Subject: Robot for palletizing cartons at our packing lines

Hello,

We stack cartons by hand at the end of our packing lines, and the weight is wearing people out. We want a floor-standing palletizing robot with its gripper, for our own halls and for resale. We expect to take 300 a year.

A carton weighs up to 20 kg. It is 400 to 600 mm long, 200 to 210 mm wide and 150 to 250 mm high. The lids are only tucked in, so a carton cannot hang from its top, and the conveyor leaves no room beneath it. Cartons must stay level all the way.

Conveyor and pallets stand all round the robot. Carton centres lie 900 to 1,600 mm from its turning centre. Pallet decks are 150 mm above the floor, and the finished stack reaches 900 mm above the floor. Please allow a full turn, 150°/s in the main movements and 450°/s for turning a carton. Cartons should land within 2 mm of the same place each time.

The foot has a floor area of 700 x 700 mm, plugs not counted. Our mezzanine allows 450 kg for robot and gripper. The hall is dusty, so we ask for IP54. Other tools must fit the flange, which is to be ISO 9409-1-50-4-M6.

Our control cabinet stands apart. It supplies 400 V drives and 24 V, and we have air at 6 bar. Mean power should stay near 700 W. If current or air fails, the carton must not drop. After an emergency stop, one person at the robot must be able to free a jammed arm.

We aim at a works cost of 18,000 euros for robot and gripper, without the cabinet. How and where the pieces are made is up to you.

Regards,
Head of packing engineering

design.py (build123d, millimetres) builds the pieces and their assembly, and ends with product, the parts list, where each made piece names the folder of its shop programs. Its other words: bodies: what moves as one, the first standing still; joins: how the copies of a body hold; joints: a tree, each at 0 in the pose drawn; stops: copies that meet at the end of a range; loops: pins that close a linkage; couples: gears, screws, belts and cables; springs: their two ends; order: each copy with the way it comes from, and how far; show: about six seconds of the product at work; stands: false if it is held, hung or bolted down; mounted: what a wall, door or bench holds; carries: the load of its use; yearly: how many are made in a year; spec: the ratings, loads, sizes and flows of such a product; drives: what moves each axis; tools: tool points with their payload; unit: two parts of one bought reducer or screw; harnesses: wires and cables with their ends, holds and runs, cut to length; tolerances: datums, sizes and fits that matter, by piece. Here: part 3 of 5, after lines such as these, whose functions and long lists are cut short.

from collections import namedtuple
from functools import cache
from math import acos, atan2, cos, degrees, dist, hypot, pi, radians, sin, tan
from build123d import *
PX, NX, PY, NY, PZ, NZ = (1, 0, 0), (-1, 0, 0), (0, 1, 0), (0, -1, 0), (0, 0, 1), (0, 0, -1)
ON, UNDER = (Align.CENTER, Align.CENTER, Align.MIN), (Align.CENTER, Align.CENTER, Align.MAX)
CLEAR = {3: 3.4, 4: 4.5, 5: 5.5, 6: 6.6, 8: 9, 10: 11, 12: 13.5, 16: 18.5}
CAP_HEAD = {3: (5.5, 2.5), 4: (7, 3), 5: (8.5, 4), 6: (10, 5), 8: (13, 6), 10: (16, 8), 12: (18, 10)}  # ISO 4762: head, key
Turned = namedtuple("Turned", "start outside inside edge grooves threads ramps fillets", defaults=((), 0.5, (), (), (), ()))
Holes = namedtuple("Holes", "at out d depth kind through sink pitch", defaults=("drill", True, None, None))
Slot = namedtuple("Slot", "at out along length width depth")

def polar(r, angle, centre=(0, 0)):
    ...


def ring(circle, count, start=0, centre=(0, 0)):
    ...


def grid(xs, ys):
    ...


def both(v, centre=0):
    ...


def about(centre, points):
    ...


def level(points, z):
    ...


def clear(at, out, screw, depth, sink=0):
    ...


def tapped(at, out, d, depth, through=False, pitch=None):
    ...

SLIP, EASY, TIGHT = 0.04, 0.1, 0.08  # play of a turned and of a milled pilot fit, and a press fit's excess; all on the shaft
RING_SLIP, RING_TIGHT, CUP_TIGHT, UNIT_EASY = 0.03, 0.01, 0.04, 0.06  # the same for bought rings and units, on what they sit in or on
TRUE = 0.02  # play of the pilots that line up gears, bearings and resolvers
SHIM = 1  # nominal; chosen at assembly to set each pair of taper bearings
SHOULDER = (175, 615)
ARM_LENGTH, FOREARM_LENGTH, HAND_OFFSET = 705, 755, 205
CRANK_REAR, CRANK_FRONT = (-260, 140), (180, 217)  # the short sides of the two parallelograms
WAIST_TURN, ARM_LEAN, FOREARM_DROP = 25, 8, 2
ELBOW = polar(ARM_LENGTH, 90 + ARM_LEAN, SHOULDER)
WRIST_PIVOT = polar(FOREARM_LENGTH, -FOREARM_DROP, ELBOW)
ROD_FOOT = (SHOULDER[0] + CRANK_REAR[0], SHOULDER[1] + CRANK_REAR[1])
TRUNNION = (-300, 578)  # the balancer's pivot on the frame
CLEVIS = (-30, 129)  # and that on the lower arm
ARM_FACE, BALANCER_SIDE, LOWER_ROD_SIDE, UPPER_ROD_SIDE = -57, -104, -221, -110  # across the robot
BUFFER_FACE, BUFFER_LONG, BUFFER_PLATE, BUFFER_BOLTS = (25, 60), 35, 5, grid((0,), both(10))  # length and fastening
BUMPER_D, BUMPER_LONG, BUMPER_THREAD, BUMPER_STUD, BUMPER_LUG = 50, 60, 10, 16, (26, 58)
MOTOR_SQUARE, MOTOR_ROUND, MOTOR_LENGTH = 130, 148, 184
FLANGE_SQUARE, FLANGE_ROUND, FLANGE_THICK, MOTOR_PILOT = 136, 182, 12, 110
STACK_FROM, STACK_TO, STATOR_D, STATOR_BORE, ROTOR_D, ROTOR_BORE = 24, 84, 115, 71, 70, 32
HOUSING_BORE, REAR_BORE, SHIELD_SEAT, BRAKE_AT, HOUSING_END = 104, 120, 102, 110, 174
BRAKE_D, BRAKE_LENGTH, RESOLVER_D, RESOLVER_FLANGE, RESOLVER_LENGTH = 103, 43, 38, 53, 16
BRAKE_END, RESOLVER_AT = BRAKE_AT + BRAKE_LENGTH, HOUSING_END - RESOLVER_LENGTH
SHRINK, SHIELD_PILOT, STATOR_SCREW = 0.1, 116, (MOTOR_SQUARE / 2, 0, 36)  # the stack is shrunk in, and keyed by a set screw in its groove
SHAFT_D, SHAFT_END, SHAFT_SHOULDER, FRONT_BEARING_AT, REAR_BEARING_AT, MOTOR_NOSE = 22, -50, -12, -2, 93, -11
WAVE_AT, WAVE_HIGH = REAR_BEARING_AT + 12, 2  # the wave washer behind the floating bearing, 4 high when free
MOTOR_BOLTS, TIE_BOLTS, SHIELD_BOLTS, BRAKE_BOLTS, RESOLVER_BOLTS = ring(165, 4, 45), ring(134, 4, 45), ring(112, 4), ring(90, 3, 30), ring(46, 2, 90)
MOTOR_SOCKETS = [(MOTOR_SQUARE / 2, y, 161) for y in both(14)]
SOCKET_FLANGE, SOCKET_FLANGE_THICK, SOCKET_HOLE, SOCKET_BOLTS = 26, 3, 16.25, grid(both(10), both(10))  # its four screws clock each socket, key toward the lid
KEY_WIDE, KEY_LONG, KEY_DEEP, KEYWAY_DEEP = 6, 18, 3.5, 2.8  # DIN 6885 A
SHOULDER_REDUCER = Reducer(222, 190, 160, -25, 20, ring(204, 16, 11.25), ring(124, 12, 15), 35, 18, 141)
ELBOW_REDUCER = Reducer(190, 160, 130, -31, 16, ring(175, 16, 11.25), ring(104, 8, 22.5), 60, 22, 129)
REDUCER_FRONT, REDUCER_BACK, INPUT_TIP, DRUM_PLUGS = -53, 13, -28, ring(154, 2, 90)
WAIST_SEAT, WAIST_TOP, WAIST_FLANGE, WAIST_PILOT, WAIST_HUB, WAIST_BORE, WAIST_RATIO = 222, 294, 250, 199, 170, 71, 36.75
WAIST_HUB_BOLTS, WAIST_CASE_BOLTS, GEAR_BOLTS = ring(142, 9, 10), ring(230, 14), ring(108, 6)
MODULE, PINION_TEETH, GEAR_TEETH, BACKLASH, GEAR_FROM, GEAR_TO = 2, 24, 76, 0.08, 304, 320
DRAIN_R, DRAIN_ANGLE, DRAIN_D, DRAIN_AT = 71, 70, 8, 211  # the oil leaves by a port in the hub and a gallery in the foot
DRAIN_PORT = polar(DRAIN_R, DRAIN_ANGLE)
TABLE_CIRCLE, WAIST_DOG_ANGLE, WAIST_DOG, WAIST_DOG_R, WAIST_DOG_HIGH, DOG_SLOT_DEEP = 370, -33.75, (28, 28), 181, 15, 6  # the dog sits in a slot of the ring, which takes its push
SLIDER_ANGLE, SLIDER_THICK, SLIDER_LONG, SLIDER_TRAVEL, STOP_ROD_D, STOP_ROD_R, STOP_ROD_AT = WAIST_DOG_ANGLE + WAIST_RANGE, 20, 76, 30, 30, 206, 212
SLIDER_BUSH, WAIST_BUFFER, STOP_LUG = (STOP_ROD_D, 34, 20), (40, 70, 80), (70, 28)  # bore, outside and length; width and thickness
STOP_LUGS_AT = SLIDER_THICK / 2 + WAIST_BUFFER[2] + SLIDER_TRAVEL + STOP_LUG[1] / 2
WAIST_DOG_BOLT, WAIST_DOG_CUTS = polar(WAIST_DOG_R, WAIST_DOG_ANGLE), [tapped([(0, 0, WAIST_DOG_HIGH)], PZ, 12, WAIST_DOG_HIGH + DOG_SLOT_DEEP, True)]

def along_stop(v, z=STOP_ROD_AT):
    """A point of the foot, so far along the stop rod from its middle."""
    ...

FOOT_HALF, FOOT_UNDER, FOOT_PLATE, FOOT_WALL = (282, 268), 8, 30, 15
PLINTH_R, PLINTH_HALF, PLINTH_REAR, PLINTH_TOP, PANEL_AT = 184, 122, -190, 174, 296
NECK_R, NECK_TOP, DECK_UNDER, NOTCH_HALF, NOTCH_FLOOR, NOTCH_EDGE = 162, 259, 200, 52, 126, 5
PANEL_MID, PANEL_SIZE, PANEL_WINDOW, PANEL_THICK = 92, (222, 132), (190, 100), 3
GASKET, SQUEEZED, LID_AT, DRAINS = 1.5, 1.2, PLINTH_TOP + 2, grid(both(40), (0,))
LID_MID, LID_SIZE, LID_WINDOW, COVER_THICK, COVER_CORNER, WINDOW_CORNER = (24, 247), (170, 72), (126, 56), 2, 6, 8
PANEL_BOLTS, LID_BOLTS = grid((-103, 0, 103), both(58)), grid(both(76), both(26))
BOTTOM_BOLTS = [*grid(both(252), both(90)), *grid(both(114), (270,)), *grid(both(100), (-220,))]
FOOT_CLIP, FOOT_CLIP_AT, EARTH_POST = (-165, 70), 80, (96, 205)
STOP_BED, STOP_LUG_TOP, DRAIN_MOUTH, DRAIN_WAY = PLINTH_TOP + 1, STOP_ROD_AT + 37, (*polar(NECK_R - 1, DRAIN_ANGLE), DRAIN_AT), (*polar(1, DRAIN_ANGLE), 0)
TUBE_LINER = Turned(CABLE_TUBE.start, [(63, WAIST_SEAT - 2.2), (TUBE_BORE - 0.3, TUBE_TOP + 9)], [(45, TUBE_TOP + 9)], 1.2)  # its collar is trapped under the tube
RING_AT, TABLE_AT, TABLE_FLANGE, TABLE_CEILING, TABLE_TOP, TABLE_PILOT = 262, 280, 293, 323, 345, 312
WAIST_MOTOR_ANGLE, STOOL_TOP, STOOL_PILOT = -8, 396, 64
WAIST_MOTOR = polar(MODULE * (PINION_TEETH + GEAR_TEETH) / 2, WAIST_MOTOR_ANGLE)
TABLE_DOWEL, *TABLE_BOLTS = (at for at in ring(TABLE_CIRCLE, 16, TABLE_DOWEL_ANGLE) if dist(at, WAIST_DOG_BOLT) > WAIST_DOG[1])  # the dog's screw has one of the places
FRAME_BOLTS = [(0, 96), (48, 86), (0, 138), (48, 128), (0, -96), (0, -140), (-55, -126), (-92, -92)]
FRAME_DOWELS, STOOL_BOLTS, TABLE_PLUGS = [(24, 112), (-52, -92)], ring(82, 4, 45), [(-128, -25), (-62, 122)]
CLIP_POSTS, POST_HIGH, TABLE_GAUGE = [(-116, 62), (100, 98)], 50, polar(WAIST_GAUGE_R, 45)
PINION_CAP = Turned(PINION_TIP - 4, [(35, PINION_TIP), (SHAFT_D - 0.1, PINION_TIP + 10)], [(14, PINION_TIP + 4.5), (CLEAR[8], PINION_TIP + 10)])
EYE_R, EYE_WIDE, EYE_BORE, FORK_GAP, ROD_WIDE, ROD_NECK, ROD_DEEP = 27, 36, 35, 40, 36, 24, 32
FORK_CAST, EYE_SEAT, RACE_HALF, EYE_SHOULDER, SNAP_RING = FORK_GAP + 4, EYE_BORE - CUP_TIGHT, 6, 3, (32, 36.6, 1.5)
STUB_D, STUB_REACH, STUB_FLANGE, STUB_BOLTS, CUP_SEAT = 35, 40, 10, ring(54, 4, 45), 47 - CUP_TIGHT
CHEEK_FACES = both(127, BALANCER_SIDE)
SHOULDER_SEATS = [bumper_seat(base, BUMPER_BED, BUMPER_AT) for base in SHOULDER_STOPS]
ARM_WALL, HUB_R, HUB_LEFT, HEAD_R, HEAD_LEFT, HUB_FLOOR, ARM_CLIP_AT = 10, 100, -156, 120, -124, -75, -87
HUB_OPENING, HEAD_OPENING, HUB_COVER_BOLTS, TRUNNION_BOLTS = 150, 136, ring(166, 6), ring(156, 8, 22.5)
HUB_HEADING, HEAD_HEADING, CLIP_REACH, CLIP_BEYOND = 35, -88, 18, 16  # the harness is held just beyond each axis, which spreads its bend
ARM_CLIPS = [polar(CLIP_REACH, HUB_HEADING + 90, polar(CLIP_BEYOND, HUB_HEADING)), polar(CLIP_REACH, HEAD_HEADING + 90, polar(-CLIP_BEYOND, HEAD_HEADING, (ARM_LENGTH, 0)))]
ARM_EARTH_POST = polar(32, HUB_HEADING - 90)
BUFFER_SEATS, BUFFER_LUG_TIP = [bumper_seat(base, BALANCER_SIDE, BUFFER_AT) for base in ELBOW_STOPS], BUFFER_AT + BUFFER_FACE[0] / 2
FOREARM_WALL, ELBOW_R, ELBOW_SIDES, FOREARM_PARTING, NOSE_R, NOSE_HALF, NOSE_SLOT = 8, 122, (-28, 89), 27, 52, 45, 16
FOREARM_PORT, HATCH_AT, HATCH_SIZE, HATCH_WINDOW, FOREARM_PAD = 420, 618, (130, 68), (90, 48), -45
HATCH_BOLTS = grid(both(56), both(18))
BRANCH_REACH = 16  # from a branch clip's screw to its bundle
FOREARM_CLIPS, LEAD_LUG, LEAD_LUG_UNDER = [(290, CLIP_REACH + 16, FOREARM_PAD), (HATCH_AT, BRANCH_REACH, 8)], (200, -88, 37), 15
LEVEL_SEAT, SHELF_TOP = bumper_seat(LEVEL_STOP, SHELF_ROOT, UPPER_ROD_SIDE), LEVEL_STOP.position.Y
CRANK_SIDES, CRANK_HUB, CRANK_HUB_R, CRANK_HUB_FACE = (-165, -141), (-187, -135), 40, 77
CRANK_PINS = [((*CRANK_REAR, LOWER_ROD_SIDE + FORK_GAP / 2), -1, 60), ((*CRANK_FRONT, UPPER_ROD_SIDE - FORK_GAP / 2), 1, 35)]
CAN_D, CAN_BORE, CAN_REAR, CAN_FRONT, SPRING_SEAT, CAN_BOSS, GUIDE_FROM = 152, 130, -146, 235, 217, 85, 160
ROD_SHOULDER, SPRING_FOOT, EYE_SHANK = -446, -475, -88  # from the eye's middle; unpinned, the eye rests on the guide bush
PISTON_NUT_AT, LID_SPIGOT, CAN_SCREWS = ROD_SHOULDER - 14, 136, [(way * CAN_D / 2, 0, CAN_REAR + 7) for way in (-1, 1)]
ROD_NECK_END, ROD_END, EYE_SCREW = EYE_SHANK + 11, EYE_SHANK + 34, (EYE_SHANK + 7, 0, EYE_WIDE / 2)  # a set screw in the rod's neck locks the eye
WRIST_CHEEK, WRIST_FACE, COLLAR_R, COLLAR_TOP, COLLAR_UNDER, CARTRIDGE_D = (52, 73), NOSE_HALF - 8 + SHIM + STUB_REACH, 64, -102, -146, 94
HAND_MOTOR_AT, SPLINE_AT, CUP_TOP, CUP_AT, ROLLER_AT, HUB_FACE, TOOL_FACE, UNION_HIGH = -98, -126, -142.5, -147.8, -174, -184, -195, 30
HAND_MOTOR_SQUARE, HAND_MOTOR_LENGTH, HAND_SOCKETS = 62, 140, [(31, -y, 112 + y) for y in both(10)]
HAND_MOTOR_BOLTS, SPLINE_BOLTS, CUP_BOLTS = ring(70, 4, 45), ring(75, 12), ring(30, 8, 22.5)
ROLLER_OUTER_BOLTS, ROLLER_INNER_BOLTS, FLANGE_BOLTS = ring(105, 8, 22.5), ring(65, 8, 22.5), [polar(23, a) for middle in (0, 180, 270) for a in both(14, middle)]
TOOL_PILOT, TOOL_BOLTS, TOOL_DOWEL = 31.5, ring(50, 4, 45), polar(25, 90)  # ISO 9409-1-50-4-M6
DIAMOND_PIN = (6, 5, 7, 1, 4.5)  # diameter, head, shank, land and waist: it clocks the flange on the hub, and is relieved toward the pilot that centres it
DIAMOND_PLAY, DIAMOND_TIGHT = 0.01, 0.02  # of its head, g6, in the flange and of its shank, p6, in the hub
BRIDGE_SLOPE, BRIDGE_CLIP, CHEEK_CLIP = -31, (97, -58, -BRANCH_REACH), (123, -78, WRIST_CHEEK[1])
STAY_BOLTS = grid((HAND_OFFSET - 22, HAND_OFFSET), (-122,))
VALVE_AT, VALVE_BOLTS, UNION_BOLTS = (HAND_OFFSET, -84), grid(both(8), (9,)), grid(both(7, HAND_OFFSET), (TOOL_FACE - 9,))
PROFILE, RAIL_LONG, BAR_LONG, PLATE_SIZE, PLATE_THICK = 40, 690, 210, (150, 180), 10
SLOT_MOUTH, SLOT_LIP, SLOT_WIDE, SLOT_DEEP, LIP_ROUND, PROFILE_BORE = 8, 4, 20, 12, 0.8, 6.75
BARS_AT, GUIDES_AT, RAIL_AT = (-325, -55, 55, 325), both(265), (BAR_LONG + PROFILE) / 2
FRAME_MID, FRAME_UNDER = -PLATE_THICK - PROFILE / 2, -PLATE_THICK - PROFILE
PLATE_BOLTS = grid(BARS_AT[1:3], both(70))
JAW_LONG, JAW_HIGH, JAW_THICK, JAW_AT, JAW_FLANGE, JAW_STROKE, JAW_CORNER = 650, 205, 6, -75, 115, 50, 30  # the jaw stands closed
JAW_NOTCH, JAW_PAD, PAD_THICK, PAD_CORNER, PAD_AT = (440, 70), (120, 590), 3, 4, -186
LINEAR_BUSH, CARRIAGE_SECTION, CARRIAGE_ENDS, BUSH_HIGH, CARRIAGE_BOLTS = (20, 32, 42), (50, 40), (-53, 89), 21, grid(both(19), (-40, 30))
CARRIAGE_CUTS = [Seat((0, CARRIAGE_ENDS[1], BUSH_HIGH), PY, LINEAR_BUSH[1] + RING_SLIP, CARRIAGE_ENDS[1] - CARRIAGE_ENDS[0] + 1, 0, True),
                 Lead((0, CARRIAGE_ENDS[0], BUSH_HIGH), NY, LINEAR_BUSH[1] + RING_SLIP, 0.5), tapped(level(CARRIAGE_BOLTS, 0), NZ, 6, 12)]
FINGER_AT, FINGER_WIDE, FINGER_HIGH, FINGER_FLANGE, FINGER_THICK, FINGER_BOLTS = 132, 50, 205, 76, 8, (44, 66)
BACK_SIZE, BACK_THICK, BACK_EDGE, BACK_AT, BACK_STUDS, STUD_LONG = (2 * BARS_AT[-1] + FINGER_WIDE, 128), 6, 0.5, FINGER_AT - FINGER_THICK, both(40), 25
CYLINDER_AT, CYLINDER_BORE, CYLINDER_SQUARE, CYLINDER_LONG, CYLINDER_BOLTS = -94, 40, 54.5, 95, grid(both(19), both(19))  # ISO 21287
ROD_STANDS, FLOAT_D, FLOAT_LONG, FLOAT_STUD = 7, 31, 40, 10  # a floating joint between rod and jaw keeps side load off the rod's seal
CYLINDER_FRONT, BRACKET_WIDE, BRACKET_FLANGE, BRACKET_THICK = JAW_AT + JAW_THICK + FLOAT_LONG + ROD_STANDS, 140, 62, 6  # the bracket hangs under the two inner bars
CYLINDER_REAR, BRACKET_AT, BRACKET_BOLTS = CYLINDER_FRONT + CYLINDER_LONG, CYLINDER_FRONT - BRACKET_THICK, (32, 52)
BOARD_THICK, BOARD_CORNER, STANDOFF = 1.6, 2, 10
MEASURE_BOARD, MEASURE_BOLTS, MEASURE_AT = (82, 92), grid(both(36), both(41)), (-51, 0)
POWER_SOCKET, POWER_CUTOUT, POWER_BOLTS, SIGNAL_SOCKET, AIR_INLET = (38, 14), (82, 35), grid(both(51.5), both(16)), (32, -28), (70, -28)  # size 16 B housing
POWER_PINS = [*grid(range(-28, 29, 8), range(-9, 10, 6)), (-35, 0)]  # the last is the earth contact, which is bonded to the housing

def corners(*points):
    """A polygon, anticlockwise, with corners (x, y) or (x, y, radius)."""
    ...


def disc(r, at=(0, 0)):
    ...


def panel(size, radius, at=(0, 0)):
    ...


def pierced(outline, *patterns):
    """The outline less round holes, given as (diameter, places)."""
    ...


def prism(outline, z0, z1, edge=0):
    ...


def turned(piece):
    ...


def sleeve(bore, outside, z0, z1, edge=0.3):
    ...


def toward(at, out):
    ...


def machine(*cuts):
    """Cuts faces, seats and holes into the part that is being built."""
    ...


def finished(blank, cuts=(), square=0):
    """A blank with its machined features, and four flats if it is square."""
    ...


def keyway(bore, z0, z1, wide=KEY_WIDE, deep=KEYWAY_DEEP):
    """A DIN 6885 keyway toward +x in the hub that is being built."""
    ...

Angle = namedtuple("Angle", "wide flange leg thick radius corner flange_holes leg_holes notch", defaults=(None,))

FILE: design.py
JAW_TOP = FRAME_MID - BUSH_HIGH
JAW = Angle(JAW_LONG, JAW_FLANGE, JAW_HIGH, JAW_THICK, 9, JAW_CORNER, (CLEAR[6], [(g + x, y - JAW_AT) for g in GUIDES_AT for x, y in CARRIAGE_BOLTS]),
            [(CLEAR[8], [(0, CYLINDER_AT - JAW_TOP)])], JAW_NOTCH)
FINGER = Angle(FINGER_WIDE, FINGER_FLANGE, FINGER_HIGH, FINGER_THICK, 14, 8, (CLEAR[6], grid((0,), FINGER_BOLTS)), [(CLEAR[6], [(0, PAD_AT - FRAME_UNDER + z) for z in BACK_STUDS])])
BRACKET = Angle(BRACKET_WIDE, BRACKET_FLANGE, FRAME_UNDER - CYLINDER_AT + 29, BRACKET_THICK, 9, 30, (CLEAR[6], grid(BARS_AT[1:3], BRACKET_BOLTS)),
                [(d, about((0, CYLINDER_AT - FRAME_UNDER), places)) for d, places in ((CLEAR[6], CYLINDER_BOLTS), (16, [(0, 0)]))])


def flange_notch(angle):
    wide, deep = angle.notch
    return panel((wide, 2 * deep), 20, (0, angle.flange))


def bent(angle):
    t = angle.thick
    with BuildPart() as piece:
        with BuildSketch(Plane.YZ):
            add(corners((0, 0, angle.radius + t), (0, -angle.leg), (t, -angle.leg), (t, -t, angle.radius), (angle.flange, -t), (angle.flange, 0)))
        extrude(amount=angle.wide / 2, both=True)
        chamfer(piece.edges().filter_by(Axis.Y).group_by(Axis.Z)[0], angle.corner)
        if angle.notch:
            extrude(flange_notch(angle), t, dir=NZ, mode=Mode.SUBTRACT)
        machine(Holes(level(angle.flange_holes[1], 0), PZ, angle.flange_holes[0], t))
        machine(*[Holes([(x, 0, z) for x, z in places], NY, d, t) for d, places in angle.leg_holes])
    return piece.part


def make_clamp_jaw():
    return bent(JAW)


@cache
def make_finger():
    return bent(FINGER)


@cache
def make_jaw_pad():
    return prism(panel(JAW_PAD, PAD_CORNER), 0, PAD_THICK)


def back_plate_blank():
    return pierced(panel(BACK_SIZE, 8), (6, grid(BARS_AT, BACK_STUDS)))


def make_back_plate():
    with BuildPart() as plate:
        extrude(back_plate_blank(), BACK_THICK, dir=PZ)
        chamfer([edge for face in plate.faces().filter_by(Axis.Z) for edge in face.outer_wire().edges()], BACK_EDGE)
    return plate.part


@cache
def make_jaw_carriage():
    (wide, high), (near, far) = CARRIAGE_SECTION, CARRIAGE_ENDS
    with BuildPart() as carriage:
        with Locations((0, (near + far) / 2)):
            Box(wide, far - near, high, align=ON)
        machine(*CARRIAGE_CUTS)
    return carriage.part


def make_cylinder_bracket():
    return bent(BRACKET)


# ================================================================ standard parts
CAP, BUTTON, HEXAGON, SET = "ISO4762", "ISO7380", "ISO4017", "ISO4026"


@cache
def make_screw(d, length, norm):
    head, key = CAP_HEAD[d]
    crown, flats, depth = {CAP: ([(head / 2, 0), (head / 2, 0.9 * d), (0.45 * head, d)], key, 0.55 * d),
                           BUTTON: ([(0.95 * d, 0), (0.95 * d, 0.1 * d), (0.8 * d, 0.3 * d), (0.4 * d, 0.55 * d)], 0.6 * d, 0.3 * d),
                           HEXAGON: ([], head, -2 * d / 3), SET: ([], d / 2, 0.6 * d)}[norm]
    high = crown[-1][1] if crown else 0
    with BuildPart() as screw:
        with BuildSketch(Plane.XZ):
            Polygon((0, -length), (0.4 * d, -length), (d / 2, 0.1 * d - length), (d / 2, 0), *crown, (0, high), align=None)
        revolve(axis=Axis.Z)
        with BuildSketch(Plane.XY.offset(high)):
            RegularPolygon(flats / 2, 6, major_radius=False)
        extrude(amount=-depth, mode=Mode.ADD if norm == HEXAGON else Mode.SUBTRACT)
    return screw.part


@cache
def make_hexagon(bore, flats, high, stud=0):
    """A nut or spacer; with a stud below, its thread is blind."""
    with BuildPart() as nut:
        with BuildSketch():
            RegularPolygon(flats / 2, 6, major_radius=False)
        extrude(amount=high)
        with Locations((0, 0, high)):
            Hole(bore / 2, 14 if stud else None)
        if stud:
            Cylinder(bore / 2, stud, align=UNDER)
    return nut.part


@cache
def make_lock_nut(d, flats, hexagon, high):
    with BuildPart() as nut:
        add(make_hexagon(d, flats, hexagon))
        add(sleeve(d, flats - d / 10, hexagon, high, 0))
        chamfer(nut.faces().sort_by(Axis.Z)[-1].outer_wire().edges(), d / 10)
    return nut.part


# Flat rings: bore, outside and thickness.
WRIST_SHIM, CRANK_SHIM, END_WASHER, LOCK_WASHER = (25, 35, SHIM), (8, 14, SHIM), (4.3, 16, 1.2), 0.7


@cache
def make_washer(bore, outside, thick):
    return sleeve(bore, outside, 0, thick, 0)


@cache
def make_wave_washer():
    thick = 0.5
    rims = [Edge.make_spline([(*polar(d / 2, a), (WAVE_HIGH - thick) / 2 * (1 + cos(radians(3 * a)))) for a in range(0, 360, 10)], periodic=True) for d in (35, 41.6)]
    with BuildPart() as washer:
        extrude(Face.make_surface_from_curves(*rims), thick, dir=PZ)
    return washer.part


@cache
def make_lock_washer():
    with BuildPart() as washer:
        add(sleeve(6.4, 11, 0, LOCK_WASHER, 0))
        with PolarLocations(5.5, 12):
            Box(2.4, 0.5, 2 * LOCK_WASHER, mode=Mode.SUBTRACT)
    return washer.part


@cache
def make_dowel(d=8, length=24):
    return turned(Turned(0, [(d, length)], edge=d / 10))


def make_diamond_pin():
    """Its head points down, and touches its hole only with two lands, on the x axis."""
    d, head, shank, land, waist = DIAMOND_PIN
    with BuildPart() as pin:
        add(turned(Turned(-head, [(d - DIAMOND_PLAY, 0), (d + DIAMOND_TIGHT, shank)], edge=d / 10)))
        for turn in (0, 180):
            relief = corners((-d / 2, land / 2), (0, waist / 2), (d / 2, land / 2), (d / 2, d), (-d / 2, d))
            extrude(Rot(0, 0, turn) * relief, head, dir=NZ, mode=Mode.SUBTRACT)
    return pin.part


@cache
def make_snap_ring():
    with BuildPart() as snap:
        add(make_washer(*SNAP_RING))
        Box(SNAP_RING[1], 6, 10, align=(Align.MIN, Align.CENTER, Align.CENTER), mode=Mode.SUBTRACT)
    return snap.part


def make_grease_nipple():
    with BuildPart() as nipple:
        add(turned(Turned(-5.5, [(6, 3), (4.5, 6), (6.5, 10)], edge=0.8)))
        add(make_hexagon(3, 7, 3))
    return nipple.part


CAP_LIP, CAP_HOLE, CAP_GRIP = 1.5, 6, 1.2


def make_tube_cap():
    """Its soft flaps lie round the harness, and give way to it."""
    (liner, top), bore = TUBE_LINER.outside[-1], TUBE_LINER.inside[0][0]
    with BuildPart() as cap:
        add(turned(Turned(top - 8, [(liner + 6, top + CAP_LIP)], [(liner - CAP_GRIP, top), (CAP_HOLE, top + CAP_LIP)])))
        with Locations(*[Pos(0, 0, top) * Rot(0, 0, turn) for turn in (0, 45, 90, 135)]):
            Box(bore, 0.4, CAP_LIP, align=ON, mode=Mode.SUBTRACT)
    return cap.part


@cache
def make_key(long=KEY_LONG, wide=KEY_WIDE):
    with BuildPart() as key:
        with BuildSketch():
            SlotOverall(long, wide)
        extrude(amount=wide)
    return key.part


@cache
def make_ball_ring(bore, outside, wide, outer):
    split = bore + 0.32 * (outside - bore)
    return sleeve(split + 0.1, outside, 0, wide) if outer else sleeve(bore, split, 0, wide)


@cache
def make_open_ring(bore, outside, wide, outer):
    pitch, section = (bore + outside) / 2, (outside - bore) / 2
    with BuildPart() as race:
        add(sleeve(pitch + 0.35 * section, outside, 0, wide) if outer else sleeve(bore, pitch - 0.35 * section, 0, wide))
        with Locations((0, 0, wide / 2)):
            Torus(pitch / 2, 0.3 * section + 0.02 * outer, mode=Mode.SUBTRACT if outer else Mode.ADD)
    return race.part


@cache
def make_taper_ring(outer):
    """32005, with the outer ring's back on z = 0."""
    with BuildPart() as race:
        with BuildSketch(Plane.XZ):
            if outer:
                Polygon((18.8, 0), (23, 0), (23.5, 0.5), (23.5, 11.5), (22.1, 11.5), align=None)
            else:
                Polygon((12.5, 0), (15, 0), (15, 2), (19, 1), (21.9, 11.1), (17.6, 12.4), (17.6, 15), (13.5, 15), (12.5, 14), align=None)
        revolve(axis=Axis.Z)
    return race.part


@cache
def make_spherical_ring(outer):
    """GE 20, about its middle."""
    with BuildPart() as race:
        if outer:
            add(sleeve(20, EYE_BORE, -6, 6))
            Sphere(14.53, mode=Mode.SUBTRACT)
        else:
            add(sleeve(20, EYE_BORE, -8, 8))
            Sphere(14.5, mode=Mode.INTERSECT)
    return race.part


@cache
def make_lip_seal(shaft, bore, wide):
    r, h = shaft / 2, (bore - shaft) / 2
    section = [(0.93, 0), (1, 0.1), (1, 1), (0.75, 1), (0.75, 0.28), (0.35, 0.28), (0.4, 0.9), (0.23, 0.95), (0, 0.72), (0.2, 0.28), (0.2, 0)]
    with BuildPart() as seal:
        with BuildSketch(Plane.XZ):
            Polygon(*[(r + a * h, b * wide) for a, b in section], align=None)
        revolve(axis=Axis.Z)
    return seal.part


O_CORD = 2.5


@cache
def make_o_ring(bore):
    with BuildPart() as o_ring:
        Torus((bore + O_CORD) / 2, O_CORD / 2)
    return o_ring.part


@cache
def make_oil_plug():
    with BuildPart() as plug:
        add(turned(Turned(-8, [(10, 0), (14, 3)])))
        with BuildSketch(Plane.XY.offset(3)):
            RegularPolygon(2.5, 6, major_radius=False)
        extrude(amount=-5, mode=Mode.SUBTRACT)
    return plug.part


@cache
def make_buffer(bore, outside, long):
    return sleeve(bore, outside, 0, long, 1)


@cache
def make_flat_buffer():
    with BuildPart() as buffer:
        extrude(panel(BUFFER_FACE, 2), BUFFER_LONG)
        machine(clear(level(BUFFER_BOLTS, BUFFER_LONG), PZ, 5, BUFFER_LONG, BUFFER_LONG - BUFFER_PLATE))
    return buffer.part


@cache
def make_bumper():
    return turned(Turned(-BUMPER_STUD, [(BUMPER_THREAD, 0), (BUMPER_D, BUMPER_LONG)], edge=1))


@cache
def make_slider_bush():
    bore, outside, long = SLIDER_BUSH
    return sleeve(bore, outside + CUP_TIGHT, 0, long, 0.5)


@cache
def make_trunnion_bush():
    return turned(Turned(-14, [(28.04, 0), (35, 1.8)], [(25.03, 1.8)], 0.3))


@cache
def make_clip(bundle, reach):
    """A lined P-clip with its screw hole on the origin; the bundle runs along x."""
    r = bundle / 2 + CLIP_THICK
    with BuildPart() as clip:
        with BuildSketch(Plane.YZ):
            with Locations((-reach, 0)):
                Rectangle(reach + 7.5, CLIP_THICK, align=Align.MIN)
            with Locations((-reach, r)):
                Circle(r)
                Circle(bundle / 2, mode=Mode.SUBTRACT)
        extrude(amount=7.5, both=True)
        Cylinder(3.2, 2 * CLIP_THICK, mode=Mode.SUBTRACT)
    return clip.part


CLIP_THICK = 2.2


# ================================================================ bought parts of the main motor
@cache
def make_stator_stack():
    with BuildPart() as stack:
        add(sleeve(STATOR_BORE, STATOR_D, STACK_FROM, STACK_TO, 0))
        with PolarLocations(STATOR_BORE / 2, 12):
            Box(5, 2.5, 2 * STACK_TO, mode=Mode.SUBTRACT)
        with Locations((STATOR_D / 2, 0)):
            Box(5, 6.1, 2 * STACK_TO, mode=Mode.SUBTRACT)
    return stack.part


@cache
def make_stator_windings():  # the end turns only
    with BuildPart() as windings:
        for z in (STACK_FROM - 7, STACK_TO):
            add(sleeve(STATOR_BORE + 5, 100, z, z + 7, 2))
    return windings.part


@cache
def make_rotor():
    with BuildPart() as rotor:
        add(sleeve(ROTOR_BORE, ROTOR_D, STACK_FROM, STACK_TO, 0))
        with PolarLocations(ROTOR_D / 2, 10):
            Box(6, 1.5, 2 * STACK_TO, mode=Mode.SUBTRACT)
    return rotor.part


@cache
def make_brake_body():
    with BuildPart() as brake:
        add(sleeve(31, BRAKE_D, BRAKE_AT + 7.1, BRAKE_END, 1))
        with Locations(*level(BRAKE_BOLTS, BRAKE_AT)):
            Cylinder(4.5, 8, align=ON)
        machine(clear(level(BRAKE_BOLTS, BRAKE_END), PZ, 5, BRAKE_LENGTH))
    return brake.part


@cache
def make_brake_disc():
    with BuildPart() as rotor:
        add(turned(Turned(BRAKE_AT + 0.05, [(79, BRAKE_AT + 7.05), (30, BRAKE_AT + 20)], [(19, BRAKE_AT + 20)])))
        keyway(19, BRAKE_AT, BRAKE_AT + 20)
    return rotor.part


@cache
def make_resolver_stator():
    return finished(Turned(RESOLVER_AT, [(RESOLVER_D, HOUSING_END - 3), (RESOLVER_FLANGE - TRUE, HOUSING_END)], [(21, HOUSING_END)]), [clear(level(RESOLVER_BOLTS, HOUSING_END), PZ, 3, 3)])


@cache
def make_resolver_rotor():
    return sleeve(12, 20.4, RESOLVER_AT + 1, HOUSING_END - 1)


SOCKET_HIGH, SOCKET_THREAD, SOCKET_DEEP, PLUG_THREAD, PLUG_BEND, PLUG_ARM = 4, 15, 9, 8.5, 17.5, 29


def m12_mouth(at, out):
    """The mouth and insert of an IEC 61076-2 socket in the unit that is being built."""
    add(toward(at, out) * sleeve(8.4, 12, -SOCKET_DEEP, 0, 0), mode=Mode.SUBTRACT)


def make_socket():
    """An M12 panel socket with an M16 x 1.5 thread."""
    with BuildPart() as socket:
        add(turned(Turned(-SOCKET_THREAD, [(16, 0), (20, SOCKET_HIGH)])))
        Box(18, 20, 2 * SOCKET_THREAD, mode=Mode.INTERSECT)
        m12_mouth((0, 0, SOCKET_HIGH), PZ)
    return socket.part


def socket_flange():
    """The square flange of the motor socket that is being built."""
    extrude(pierced(panel((SOCKET_FLANGE,) * 2, 3), (3.2, SOCKET_BOLTS)), SOCKET_FLANGE_THICK)


@cache
def make_resolver_socket():
    with BuildPart() as socket:
        add(turned(Turned(-SOCKET_THREAD, [(16, 0), (18, SOCKET_HIGH)])))
        socket_flange()
        m12_mouth((0, 0, SOCKET_HIGH), PZ)
    return socket.part


@cache
def make_plug():
    """An angled M12 plug, from its socket's mouth; the cable leaves along x."""
    with BuildPart() as plug:
        add(turned(Turned(-PLUG_THREAD, [(12, 0), (20, 5.5), (19, PLUG_BEND + 9.5)], [(8.7, 0.5), (0, PLUG_BEND + 9.5)], 1)))
        add(toward((0, 0, PLUG_BEND), PX) * turned(Turned(0, [(17, PLUG_ARM - 10), (15, PLUG_ARM)], edge=1)))
    return plug.part


M17_HIGH, M17_THREAD = 13, 8


@cache
def make_m17_socket():
    with BuildPart() as socket:
        add(turned(Turned(-SOCKET_THREAD, [(16, 0), (20, SOCKET_HIGH), (17, M17_HIGH)], [(0, SOCKET_HIGH), (14, M17_HIGH)])))
        socket_flange()
    return socket.part


@cache
def make_m17_plug():
    """An angled M17 plug, from its socket's collar; the cable leaves along x."""
    with BuildPart() as plug:
        add(turned(Turned(1, [(22, 11), (19, PLUG_BEND + 9.5)], [(17, 1 + M17_THREAD), (0, PLUG_BEND + 9.5)], 1)))
        add(toward((0, 0, PLUG_BEND), PX) * turned(Turned(0, [(16, PLUG_ARM - 10), (18, PLUG_ARM)], edge=1)))
    return plug.part


# ================================================================ bought reducers
def case_groove(reducer):
    return reducer.pilot - 4, reducer.seat + 8, reducer.seat + 11.2


def make_reducer_case(reducer):
    hub, flange = reducer.hub + 0.1, reducer.seat - reducer.thick
    return finished(Turned(REDUCER_FRONT, [(reducer.pilot - 1, flange), (reducer.flange, reducer.seat), (reducer.pilot - TRUE, REDUCER_BACK)],
                           [(hub, -40), (hub - 12, 0), (hub, REDUCER_BACK)], grooves=[case_groove(reducer)]), [clear(level(reducer.case_bolts, flange), NZ, 8, reducer.thick)])


def hub_threads(reducer):
    return [tapped(level(reducer.hub_bolts, ARM_FACE), NZ, 10, 20)]


def make_reducer_hub(reducer):
    return finished(Turned(ARM_FACE, [(reducer.hub - SLIP, -40.05), (reducer.hub - 12, 0.05), (reducer.hub, REDUCER_BACK)], [(0, -38), (38, REDUCER_BACK)]), hub_threads(reducer))


def make_reducer_input(reducer):
    end, shoulder = reducer.motor_at + SHAFT_END, reducer.motor_at + SHAFT_SHOULDER
    with BuildPart() as gear:
        add(turned(Turned(INPUT_TIP, [(26, INPUT_TIP + 10), (36, shoulder)], [(CLEAR[8], end - 1), (SHAFT_D, shoulder)])))
        keyway(SHAFT_D, end, shoulder)
    return gear.part


WAIST_CASE_CUTS = [tapped(level(WAIST_CASE_BOLTS, RING_AT), PZ, 10, 22, True)]
WAIST_HUB_CUTS = [tapped(level(WAIST_HUB_BOLTS, WAIST_SEAT), NZ, 12, 22), Holes([(*DRAIN_PORT, WAIST_SEAT)], NZ, DRAIN_D, WAIST_TOP - WAIST_SEAT),
                  Holes([(*polar(WAIST_HUB / 2, DRAIN_ANGLE), WAIST_SEAT + 14)], DRAIN_WAY, 6, WAIST_HUB / 2 - DRAIN_R)]  # the port drains both ends of the reducer
WAIST_INPUT_CUTS = [tapped(level(GEAR_BOLTS, GEAR_FROM), PZ, 6, 8, True)]
WAIST_CASE = Turned(WAIST_SEAT + 4, [(WAIST_PILOT, RING_AT - 22), (WAIST_FLANGE, RING_AT), (WAIST_PILOT - TRUE, WAIST_TOP)],
                    [(WAIST_HUB + 0.1, 248), (WAIST_HUB - 11.9, 280), (WAIST_HUB + 0.1, WAIST_TOP)], grooves=[(WAIST_PILOT - 4, 269, 272.2)])


def make_waist_case():
    return finished(WAIST_CASE, WAIST_CASE_CUTS)


def make_waist_hub():
    return finished(Turned(WAIST_SEAT, [(WAIST_HUB, 247.95), (WAIST_HUB - 12, 280.05), (WAIST_HUB, WAIST_TOP)], [(WAIST_BORE, 268), (88, WAIST_TOP)],
                           ramps=[(WAIST_BORE, WAIST_SEAT)]), WAIST_HUB_CUTS)


def make_waist_input():
    return finished(Turned(268.1, [(87.9, GEAR_FROM - 8), (122, GEAR_FROM), (85 - SLIP, GEAR_TO), (75, TABLE_CEILING), (70 + RING_TIGHT, 333)], [(63, 333)]), WAIST_INPUT_CUTS)


def make_circular_spline():
    return finished(sleeve(63.6, 85 - 0.02, SPLINE_AT, SPLINE_AT + 10, 0.5), [clear(level(SPLINE_BOLTS, SPLINE_AT), NZ, 4, 10)])


def make_flexspline():
    top = SPLINE_AT + 10
    with BuildPart() as cup:
        with BuildSketch(Plane.XZ):
            Polygon((10, CUP_AT), (20, CUP_AT), (20, CUP_AT + 0.4), (28.5, CUP_AT + 0.4), (31.2, CUP_AT + 3), (31.5, SPLINE_AT), (31.5, top), (30.4, top),
                    (30.4, CUP_AT + 3.4), (28.1, CUP_AT + 1.2), (20, CUP_AT + 1.2), (20, CUP_TOP), (10, CUP_TOP), align=None)
        revolve(axis=Axis.Z)
        machine(clear(level(CUP_BOLTS, CUP_TOP), PZ, 6, 6))
    return cup.part


HAND_SHAFT, HAND_SHAFT_END = 11, SPLINE_AT + 0.5 - HAND_MOTOR_AT
HAND_KEY = Slot((HAND_SHAFT / 2, 0, HAND_SHAFT_END + 7), PX, PZ, 10, 4, 2.5)

HAND_SHAFT_CUTS, ROLLER_INNER_CUTS = [HAND_KEY, tapped([(0, 0, HAND_SHAFT_END)], NZ, 4, 10)], [tapped(level(ROLLER_INNER_BOLTS, ROLLER_AT), NZ, 5, 15, True)]
HAND_MOUTHS = [(x + SOCKET_HIGH, y, z) for x, y, z in HAND_SOCKETS]


def make_wave_generator():
    with BuildPart() as generator:
        add(turned(Turned(SPLINE_AT, [(60.4, SPLINE_AT + 9.7), (25, SPLINE_AT + 15)], [(HAND_SHAFT, SPLINE_AT + 15)])))
        keyway(HAND_SHAFT, SPLINE_AT, SPLINE_AT + 15, HAND_KEY.width, 1.8)
    return generator.part


def make_roller_outer():
    return finished(Turned(ROLLER_AT, [(120 - 0.02, ROLLER_AT + 15)], [(85.1, ROLLER_AT + 4.95), (91.1, ROLLER_AT + 10.05), (85.1, ROLLER_AT + 15)]),
                    [clear(level(ROLLER_OUTER_BOLTS, ROLLER_AT), NZ, 5, 15, 5.4)])


def make_roller_inner():
    return finished(Turned(ROLLER_AT, [(85, ROLLER_AT + 5), (91, ROLLER_AT + 10), (85, ROLLER_AT + 15)], [(55, ROLLER_AT + 15)]), ROLLER_INNER_CUTS)


def make_hand_motor():
    with BuildPart() as case:
        add(prism(panel((HAND_MOTOR_SQUARE,) * 2, 4), 0, HAND_MOTOR_LENGTH, 1))
        add(prism(panel((HAND_MOTOR_SQUARE + 4,) * 2, 6), HAND_MOTOR_LENGTH - 7, HAND_MOTOR_LENGTH, 1))  # end cap, and the two screws of the brake's cover
        for x in both(9):
            add(toward((x, -HAND_MOTOR_SQUARE / 2, HAND_MOTOR_LENGTH - 32), NY) * make_screw(5, 4, BUTTON))
        Cylinder(25 - 0.01, 3, align=UNDER)
        with Locations(*level(ring(78, 4, 45), 8)):
            Cylinder(9.5, HAND_MOTOR_LENGTH, align=ON, mode=Mode.SUBTRACT)
        with Locations(*[toward(at, PX) for at in HAND_SOCKETS]):
            Cylinder(7.5, SOCKET_HIGH, align=ON)
        machine(clear(level(HAND_MOTOR_BOLTS, 8), PZ, 5, 8), Holes([(0, 0, -3)], NZ, 15.1, 60))
        for mouth in HAND_MOUTHS:
            m12_mouth(mouth, PX)
    return case.part


def make_hand_motor_shaft():
    return finished(Turned(HAND_SHAFT_END, [(HAND_SHAFT - 0.02, SPLINE_AT + 15 - HAND_MOTOR_AT), (15, 56.9)]), HAND_SHAFT_CUTS)


# ================================================================ bought air parts and sockets
UNION_UNDER = TOOL_FACE - UNION_HIGH
UNION_INLETS, UNION_OUTLETS = [(85, y, TOOL_FACE + 6) for y in both(22)], [(60, y, UNION_UNDER + 5) for y in both(12)]
UNION_RING_CUTS = [tapped([(WRIST_CHEEK[1], y - HAND_OFFSET, z) for y, z in UNION_BOLTS], PX, 5, 10)]
UNION_SOCKETS = (0, -58, TOOL_FACE - 11), (-56, 0, UNION_UNDER + 6)  # M8, on its ring and on its core


def fitting(mouth, out, length, d=9):
    """A push-in fitting on the unit that is being built."""
    with Locations(toward(mouth, out)):
        Cylinder(d / 2, length, align=UNDER)


def make_union_core():
    with BuildPart() as core:
        add(turned(Turned(UNION_UNDER - 5, [(20 - SLIP, UNION_UNDER), (96, UNION_UNDER + 10), (63, TOOL_FACE - 1.5), (70, TOOL_FACE), (TOOL_PILOT - SLIP, TOOL_FACE + 5)])))
        add(prism(disc(2.99, TOOL_DOWEL), UNION_UNDER - 5, TOOL_FACE + 5))
        for mouth in UNION_OUTLETS:
            fitting(mouth, PX, 16, 8)
        fitting(UNION_SOCKETS[1], NX, 14, 8)
        machine(clear(level(TOOL_BOLTS, TOOL_FACE), PZ, 6, UNION_HIGH))
    return core.part


def make_union_ring():
    with BuildPart() as union:
        add(sleeve(63.1, 96, UNION_UNDER + 10.1, TOOL_FACE - 1.6, 0.5))
        with Locations((40, 0, TOOL_FACE - 9)):
            Box(WRIST_CHEEK[1] - 40, 54, 14, align=(Align.MIN, Align.CENTER, Align.CENTER))
        for x, y, z in UNION_INLETS:
            fitting((x, y, z), PZ, 20, 10)
            fitting((x, y, TOOL_FACE - 9), PX, 14, 8)
        fitting(UNION_SOCKETS[0], NY, 14, 8)
        machine(*UNION_RING_CUTS)
    return union.part


VALVE_OUTLETS, VALVE_INLET, VALVE_ELBOW, VALVE_SOCKET = [(x, -28, 9) for x in both(9.5)], (-11, 26, -2), (-1, 0, -1), (-44, 19, 9)


def make_valve():
    with BuildPart() as valve:
        Box(60, 27, 18, align=ON)
        with Locations((-42, 0, 1)):
            Box(24, 22, 16, align=ON)
        for mouth in VALVE_OUTLETS:
            fitting(mouth, NY, 16)
        fitting((0, 33, 9), PY, 22, 13)
        fitting(VALVE_INLET, VALVE_ELBOW, 16, 12)
        fitting((17, 24, 9), PY, 12, 12)  # silencer
        fitting(VALVE_SOCKET, PY, 10, 8)  # the coil's M8 socket
        machine(clear(level(VALVE_BOLTS, 18), PZ, 3, 18))
    return valve.part


CYLINDER_CUTS, PISTON_ROD_END = [tapped(level(CYLINDER_BOLTS, CYLINDER_LONG), PZ, 6, 12)], CYLINDER_LONG + ROD_STANDS
PISTON_ROD_CUTS, CHECK_PORT = [tapped([(0, 0, PISTON_ROD_END)], PZ, 8, 14)], tapped([(CYLINDER_SQUARE / 2, 0, CYLINDER_LONG - 8)], PX, 9.73, 7, pitch=0.907)  # G1/8
# A tee at the rear port opens the jaw, and pilots the check valve at the clamping port.
CYLINDER_PORTS, PILOT_PORTS, SWITCH_LEAD = [(50, 0, 8), (58, 0, CYLINDER_LONG - 8)], [(38, 0, 22), (38, 0, CYLINDER_LONG - 25)], (-CYLINDER_SQUARE / 2 - 3, 0, 14)


def make_cylinder_body():
    with BuildPart() as body:
        add(prism(panel((CYLINDER_SQUARE,) * 2, 5), 0, CYLINDER_LONG))
        fitting(CYLINDER_PORTS[0], PX, 24, 11)
        fitting(PILOT_PORTS[0], PZ, 14)
        add(turned(Turned(14, [(CYLINDER_BORE, 30 + JAW_STROKE), (12.1, CYLINDER_LONG)], edge=0)), mode=Mode.SUBTRACT)
        add(make_jaw_switch(), mode=Mode.SUBTRACT)
        machine(*CYLINDER_CUTS, CHECK_PORT)
    return body.part


def make_jaw_switch():
    """It lies in the cylinder's slot, and tells an open jaw from one that holds a carton or has missed it."""
    with BuildPart() as switch:
        with Locations(SWITCH_LEAD):
            Box(7, 6, JAW_STROKE + 16, align=(Align.MIN, Align.CENTER, Align.MIN))
    return switch.part


def make_check_valve():
    with BuildPart() as valve:
        add(toward(CHECK_PORT.at[0], PX) * turned(Turned(-5.5, [(CHECK_PORT.d, 0), (14, 20)])))
        fitting(CYLINDER_PORTS[1], PX, 12)
        fitting(PILOT_PORTS[1], NZ, 14)
    return valve.part


def make_cylinder_rod():
    return finished(Turned(14, [(CYLINDER_BORE - 0.1, 30), (12, PISTON_ROD_END)]), PISTON_ROD_CUTS)


FLOAT_CUTS = [tapped([(0, 0, FLOAT_LONG)], PZ, 8, 13)]


def make_floating_joint():
    with BuildPart() as joint:
        add(turned(Turned(-FLOAT_STUD, [(8, 0), (12, 8), (FLOAT_D, FLOAT_LONG - 12)])))
        add(make_hexagon(8, 13, 5))
        add(Pos(0, 0, FLOAT_LONG - 12) * make_hexagon(8, 22, 12))
        machine(*FLOAT_CUTS)
    return joint.part


@cache
def make_linear_bush():
    bore, outside, long = LINEAR_BUSH
    return sleeve(bore + UNIT_EASY, outside, 0, long, 0.5)


@cache
def make_clinch_stud():
    return turned(Turned(0, [(6 + TIGHT, BACK_THICK / 2), (6, STUD_LONG)], edge=0.3))


SLOT_NUT_CUTS = [tapped([(0, 0, 0)], PZ, 6, 6, True)]


@cache
def make_slot_nut():
    """Its top bears under the lips of a slot that runs along y."""
    return finished(Plane.XZ * prism(corners((-8, 0), (-8, -3), (-5, -6), (5, -6), (8, -3), (8, 0)), -9, 9), SLOT_NUT_CUTS)


def make_power_socket():
    with BuildPart() as socket:
        add(prism(panel((113, 43), 4), 0, 4))
        add(prism(panel((93, 43), 4), 4, 28))
        add(prism(panel((76, 27), 2), -14, 0))
        add(prism(panel(POWER_CUTOUT, 2), 14, 28), mode=Mode.SUBTRACT)
        with Locations(*level(POWER_PINS, 14)):
            Cylinder(0.8, 9, align=ON)
        machine(clear(level(POWER_BOLTS, 4), PZ, 4, 4))
    return socket.part


def make_air_inlet():
    with BuildPart() as union:
        add(turned(Turned(-22, [(12, -12), (14, 0), (12, 14)], [(4, 14)])))
        add(make_hexagon(10, 17, 5))
    return union.part


# ================================================================ places
def side_view(at, angle=0):
    """A frame in the plane of the arm, with z across the robot to the right."""
    return Plane(origin=(0, *at), x_dir=(0, cos(radians(angle)), sin(radians(angle))), z_dir=PX).location


def spot(frame, at=(0, 0, 0)):
    return [round(v, 3) for v in (frame * Pos(*at)).position]


def way(frame, out=PZ):
    return [round(v, 6) for v in (frame * Pos(*out)).position - frame.position]


def seated(frames, points, z, out=PZ):
    """Places at these points of each frame, looking that way."""
    return [frame * toward((x, y, z), out) for frame in (frames if isinstance(frames, list) else [frames]) for x, y in points]


def in_groove(frame, groove):
    return frame * Pos(0, 0, (groove[1] + groove[2]) / 2)


FOOT, TABLE, FRAME = Rot(0, 0, -WAIST_TURN), Pos(0, 0, 0), side_view((0, 0))
DRUM, ARM, FOREARM = side_view(SHOULDER), side_view(SHOULDER, 90 + ARM_LEAN), side_view(ELBOW, -FOREARM_DROP)
HEAD, NOSE = ARM * Pos(ARM_LENGTH, 0), FOREARM * Pos(FOREARM_LENGTH, 0)
CRANK, WRIST = side_view(ELBOW), side_view(WRIST_PIVOT)
LOWER_ROD = side_view(ROD_FOOT, 90 + ARM_LEAN) * Pos(0, 0, LOWER_ROD_SIDE)
UPPER_ROD = CRANK * Pos(*CRANK_FRONT, UPPER_ROD_SIDE) * Rot(0, 0, -FOREARM_DROP)
HAND = Pos(0, WRIST_PIVOT[0] + HAND_OFFSET, WRIST_PIVOT[1])
HAND_MOTOR, TOOL = HAND * Pos(0, 0, HAND_MOTOR_AT), HAND * Rot(0, 0, -WAIST_TURN)
GRIPPER = TOOL * Pos(0, 0, UNION_UNDER)
AIR_CYLINDER = GRIPPER * Plane(origin=(0, CYLINDER_REAR, CYLINDER_AT), x_dir=PX, z_dir=NY).location
MOTORS = [Pos(*WAIST_MOTOR, STOOL_TOP), DRUM * Pos(0, 0, SHOULDER_REDUCER.motor_at) * Rot(0, 0, 180), FOREARM * Pos(0, 0, ELBOW_REDUCER.motor_at)]
GEAR = Rot(0, 0, WAIST_MOTOR_ANGLE * (1 + PINION_TEETH / GEAR_TEETH) + 180 / GEAR_TEETH)

PULL = [a - b for a, b in zip(spot(ARM, CLEVIS)[1:], TRUNNION)]
PULL_ANGLE, PULL_LENGTH = degrees(atan2(PULL[1], PULL[0])), hypot(*PULL)
CAN = Plane(origin=(BALANCER_SIDE, *TRUNNION), x_dir=PX, z_dir=(0, *PULL)).location
PULL_ROD, PULL_EYE = CAN * Pos(0, 0, PULL_LENGTH), side_view(spot(ARM, CLEVIS)[1:], PULL_ANGLE) * Pos(0, 0, BALANCER_SIDE)
SPRING_FITTED = SPRING_SEAT - PULL_LENGTH - SPRING_FOOT

# Link pins, from the lug's face: frame fork, crank rear, crank front, wrist lever, clevis.
PINS = [FRAME * toward((*ROD_FOOT, LOWER_ROD_SIDE + FORK_GAP / 2), NZ), *[CRANK * toward(at, (0, 0, side)) for at, side, _ in CRANK_PINS],
        WRIST * toward((*CRANK_FRONT, UPPER_ROD_SIDE + FORK_GAP / 2), NZ), ARM * toward((*CLEVIS, BALANCER_SIDE + FORK_GAP / 2), NZ)]
EYES = [at * Pos(0, 0, FORK_GAP / 2) for at in PINS]
EYE_SEATS = [LOWER_ROD, LOWER_ROD * Pos(ARM_LENGTH, 0), UPPER_ROD, UPPER_ROD * Pos(FOREARM_LENGTH, 0), PULL_EYE]  # the same places, toward their snap rings
STUBS = [*[FRAME * toward((*TRUNNION, z), out) for z, out in zip(CHEEK_FACES, (NZ, PZ))], *[WRIST * toward((0, 0, side * WRIST_FACE), (0, 0, side)) for side in (-1, 1)]]
HUB_MOUTHS = [*[CRANK * toward((0, 0, z), out) for z, out in zip(CRANK_HUB, (NZ, PZ))], *[NOSE * toward((0, 0, side * NOSE_HALF), (0, 0, side)) for side in (-1, 1)]]
PANEL = FOOT * Plane(origin=(0, PANEL_AT + SQUEEZED, PANEL_MID), x_dir=NX, z_dir=PY).location
LID = FOOT * Pos(*LID_MID, LID_AT + SQUEEZED)
MEASURE = PANEL * Pos(*MEASURE_AT, -STANDOFF) * Rot(0, 180, 0)
BRAKE_PCB = LID * Pos(0, 0, -STANDOFF - BOARD_THICK)
VALVE_PLATE = WRIST * Pos(0, 0, WRIST_CHEEK[1])
VALVE = VALVE_PLATE * Pos(*VALVE_AT, PANEL_THICK)
FINGER_SPOTS = grid(BARS_AT, [FINGER_AT - y for y in reversed(FINGER_BOLTS)])
BRACKET_SPOTS = grid(BARS_AT[1:3], [BRACKET_AT + y for y in reversed(BRACKET_BOLTS)])
CARRIAGES = [GRIPPER * Pos(x, 0, JAW_TOP) for x in GUIDES_AT]
BACK_PLATE = GRIPPER * Plane(origin=(0, BACK_AT, PAD_AT), x_dir=PX, z_dir=NY).location
BUMPERS = [*[FRAME * seat for seat in SHOULDER_SEATS], FOREARM * LEVEL_SEAT]
BUFFERS = [ARM * seat for seat in BUFFER_SEATS]
SLIDER = FOOT * Rot(0, 0, SLIDER_ANGLE) * Pos(STOP_ROD_R, 0, STOP_ROD_AT) * Rot(90, 0, 0)
DOG = Rot(0, 0, WAIST_DOG_ANGLE) * Pos(WAIST_DOG_R, 0, RING_AT) * Rot(180, 0, 0)
EARTHS = [FOOT * toward((*EARTH_POST, FOOT_CLIP_AT), NZ), ARM * toward((*ARM_EARTH_POST, ARM_CLIP_AT), NZ)]
OIL_PLUGS = [*seated(TABLE, TABLE_PLUGS, TABLE_TOP), *seated(DRUM, DRUM_PLUGS, SHOULDER_REDUCER.motor_at), *seated(FOREARM, DRUM_PLUGS, ELBOW_REDUCER.motor_at)]


def placed(frame, at, out, along):
    return frame * Plane(origin=at, x_dir=along, z_dir=out).location


# The angled plugs of the four motors, power and resolver, each turned toward its cable.
MOTOR_PLUGS, RESOLVER_PLUGS = ([*[placed(at, (x + SOCKET_HIGH, y, z), PX, cable) for at, cable in zip(MOTORS, (NZ, (0, 1, -1), (0, -1, -1)))], placed(HAND_MOTOR, small, PX, (0, -1, -1))]
                               for (x, y, z), small in zip(MOTOR_SOCKETS, HAND_MOUTHS))

# Harness clips: their sizes (bundle, distance from the screw), and the kind and place of each
CLIP_SIZES = {"Trunk clip": (22, 20), "Arm clip": (17, CLIP_REACH), "Branch clip": (14, BRANCH_REACH), "Motor clip": (12, 14), "Lead clip": (8, 14), "Cable clip": (4, 12)}
CLIPS = {"foot": ("Trunk clip", placed(FOOT, (*FOOT_CLIP, FOOT_CLIP_AT), NZ, NY)),
         "table": ("Trunk clip", placed(TABLE, (*CLIP_POSTS[0], TABLE_TOP + POST_HIGH), PZ, PY)),
         "column": ("Branch clip", placed(TABLE, (*CLIP_POSTS[1], TABLE_TOP + POST_HIGH), PZ, NX)),
         "hub": ("Arm clip", placed(ARM, (*ARM_CLIPS[0], ARM_CLIP_AT), NZ, (*polar(-1, HUB_HEADING), 0))),
         "head": ("Arm clip", placed(ARM, (*ARM_CLIPS[1], ARM_CLIP_AT), NZ, (*polar(-1, HEAD_HEADING), 0))),
         "forearm": ("Arm clip", placed(FOREARM, FOREARM_CLIPS[0], NZ, NX)),
         "lug": ("Motor clip", placed(FOREARM, LEAD_LUG, PZ, PX)),
         "hatch": ("Branch clip", placed(FOREARM, FOREARM_CLIPS[1], NZ, NX)),
         "bridge": ("Branch clip", placed(WRIST, BRIDGE_CLIP, (*polar(1, BRIDGE_SLOPE + 90), 0), (*polar(1, BRIDGE_SLOPE), 0))),
         "cheek": ("Cable clip", placed(WRIST, CHEEK_CLIP, PZ, NY)),
         "bar": ("Lead clip", placed(GRIPPER, (BARS_AT[2] + PROFILE / 2, 26, FRAME_MID), PX, PZ))}

INNER_CLIPS = ("foot", "head")  # their screws have hexagon heads, for a spanner through the connector window and the harness slot
OUTER_CLIPS = [hold for hold in CLIPS if hold not in INNER_CLIPS]

# Screws: thread, length, and the places of their heads. Cap screws are of class 12.9.
Screws = namedtuple("Screws", "d length places norm", defaults=(CAP,))
MOTOR_SCREWS = ("Waist motor screw", "Shoulder motor screw", "Elbow motor screw")
SCREWS = {
    "Front tie screw": Screws(6, 20, seated(MOTORS, TIE_BOLTS, 6.5, NZ)),
    "Rear tie screw": Screws(6, 20, seated(MOTORS, TIE_BOLTS, MOTOR_LENGTH - 6.5)),
    "Shield screw": Screws(4, 16, seated(MOTORS, SHIELD_BOLTS, BRAKE_AT)),
    "Brake screw": Screws(5, 50, seated(MOTORS, BRAKE_BOLTS, BRAKE_END)),
    "Resolver screw": Screws(3, 8, seated(MOTORS, RESOLVER_BOLTS, HOUSING_END - 3, NZ)),
    "Stator screw": Screws(6, 10, [at * toward(STATOR_SCREW, PX) for at in MOTORS], SET),
    "Motor socket screw": Screws(3, 8, seated([at * toward(socket, PX) for at in MOTORS for socket in MOTOR_SOCKETS], SOCKET_BOLTS, SOCKET_FLANGE_THICK)),
    "Waist motor screw": Screws(8, 25, seated(MOTORS[0], MOTOR_BOLTS, FLANGE_THICK)),
    "Shoulder motor screw": Screws(8, 20, seated(MOTORS[1], MOTOR_BOLTS, FLANGE_THICK)),
    "Elbow motor screw": Screws(8, 25, seated(MOTORS[2], MOTOR_BOLTS, FLANGE_THICK)),
    "Pinion screw": Screws(8, 55, seated(MOTORS[0], [(0, 0)], PINION_CAP.inside[0][1], NZ)),
    "Shoulder input screw": Screws(8, 30, seated(DRUM, [(0, 0)], INPUT_TIP, NZ)),
    "Elbow input screw": Screws(8, 55, seated(FOREARM, [(0, 0)], INPUT_TIP, NZ)),
    "Waist hub screw": Screws(12, 40, seated(FOOT, WAIST_HUB_BOLTS, DECK_UNDER, NZ)),
    "Waist case screw": Screws(10, 35, seated(TABLE, WAIST_CASE_BOLTS, TABLE_AT)),
    "Dog screw": Screws(12, 45, seated(TABLE, [WAIST_DOG_BOLT], TABLE_FLANGE)),
    "Stop rod screw": Screws(6, 25, [FOOT * Pos(*along_stop(STOP_LUGS_AT, STOP_LUG_TOP))], SET),
    "Gear screw": Screws(6, 16, seated(GEAR, GEAR_BOLTS, GEAR_TO - 7)),
    "Turntable screw": Screws(8, 30, seated(TABLE, TABLE_BOLTS, TABLE_FLANGE)),
    "Frame screw": Screws(12, 40, seated(TABLE, FRAME_BOLTS, TABLE_CEILING, NZ)),
    "Stool screw": Screws(8, 25, seated(Pos(*WAIST_MOTOR), STOOL_BOLTS, TABLE_CEILING + 9, NZ)),
    "Case screw": Screws(8, 35, [at for frame, r in ((DRUM, SHOULDER_REDUCER), (FOREARM, ELBOW_REDUCER)) for at in seated(frame, r.case_bolts, r.seat - r.thick, NZ)]),
    "Shoulder hub screw": Screws(10, 35, seated(ARM, SHOULDER_REDUCER.hub_bolts, HUB_FLOOR, NZ)),
    "Elbow hub screw": Screws(10, 35, seated(HEAD, ELBOW_REDUCER.hub_bolts, HUB_FLOOR, NZ)),
    "Buffer screw": Screws(5, 12, seated(BUFFERS, BUFFER_BOLTS, BUFFER_PLATE)),
    "Trunnion screw": Screws(8, 20, seated(HEAD, TRUNNION_BOLTS, HEAD_LEFT - 8, NZ), BUTTON),
    "Retainer screw": Screws(8, 25, seated(HEAD, [(0, 0)], CRANK_HUB[0], NZ)),
    "Stub screw": Screws(6, 16, seated(STUBS, STUB_BOLTS, STUB_FLANGE - 6)),
    "Balancer lid screw": Screws(6, 10, [CAN * toward(at, (at[0], 0, 0)) for at in CAN_SCREWS], SET),
    "Eye screw": Screws(6, 12, [PULL_EYE * Pos(*EYE_SCREW) * Pos(0, 0, 0.5)], SET),
    "Cartridge screw": Screws(5, 30, seated(HAND, ROLLER_OUTER_BOLTS, ROLLER_AT + 5.4, NZ)),
    "Roller screw": Screws(5, 12, seated(TOOL, ROLLER_INNER_BOLTS, HUB_FACE + 5.4, NZ)),
    "Flange screw": Screws(5, 12, seated(TOOL, FLANGE_BOLTS, TOOL_FACE + 5.4, NZ)),
    "Spline screw": Screws(4, 16, seated(HAND, SPLINE_BOLTS, SPLINE_AT, NZ)),
    "Cup screw": Screws(6, 20, seated(TOOL, CUP_BOLTS, CUP_TOP + COVER_THICK)),
    "Generator screw": Screws(4, 8, seated(HAND, [(0, 0)], SPLINE_AT - END_WASHER[2], NZ)),
    "Hand motor screw": Screws(5, 16, seated(HAND_MOTOR, HAND_MOTOR_BOLTS, 8)),
    "Valve plate screw": Screws(5, 10, seated(VALVE_PLATE, STAY_BOLTS + UNION_BOLTS, PANEL_THICK), BUTTON),
    "Valve screw": Screws(3, 22, seated(VALVE, VALVE_BOLTS, 18)),
    "Tool screw": Screws(6, 50, seated(GRIPPER, TOOL_BOLTS, -PLATE_THICK, NZ)),
    "Plate screw": Screws(6, 20, seated(GRIPPER, PLATE_BOLTS, 0), BUTTON),
    "Rail screw": Screws(8, 45, [GRIPPER * toward((x, side * (RAIL_AT + PROFILE / 2 - SLOT_DEEP), FRAME_MID), (0, side, 0)) for side in (1, -1) for x in (*BARS_AT, *GUIDES_AT)]),
    "Finger screw": Screws(6, 18, seated(GRIPPER, FINGER_SPOTS, FRAME_UNDER - FINGER_THICK, NZ)),
    "Bracket screw": Screws(6, 16, seated(GRIPPER, BRACKET_SPOTS, FRAME_UNDER - BRACKET_THICK, NZ)),
    "Cylinder screw": Screws(6, 16, seated(AIR_CYLINDER, CYLINDER_BOLTS, CYLINDER_LONG + BRACKET_THICK)),
    "Jaw screw": Screws(6, 16, seated(CARRIAGES, CARRIAGE_BOLTS, -JAW_THICK, NZ)),
    "Piston rod screw": Screws(8, 16, seated(AIR_CYLINDER, [(0, 0)], PISTON_ROD_END + FLOAT_LONG + JAW_THICK), BUTTON),
    "Hub cover screw": Screws(5, 8, seated(ARM, HUB_COVER_BOLTS, HUB_LEFT - COVER_THICK, NZ), BUTTON),
    "Forearm cover screw": Screws(5, 10, seated(FOREARM * Pos(HATCH_AT, 0), HATCH_BOLTS, FOREARM_PAD - COVER_THICK, NZ), BUTTON),
    "Bottom screw": Screws(5, 10, seated(FOOT, BOTTOM_BOLTS, FOOT_UNDER - COVER_THICK, NZ), BUTTON),
    "Panel screw": Screws(5, 10, seated(PANEL, PANEL_BOLTS, PANEL_THICK), BUTTON),
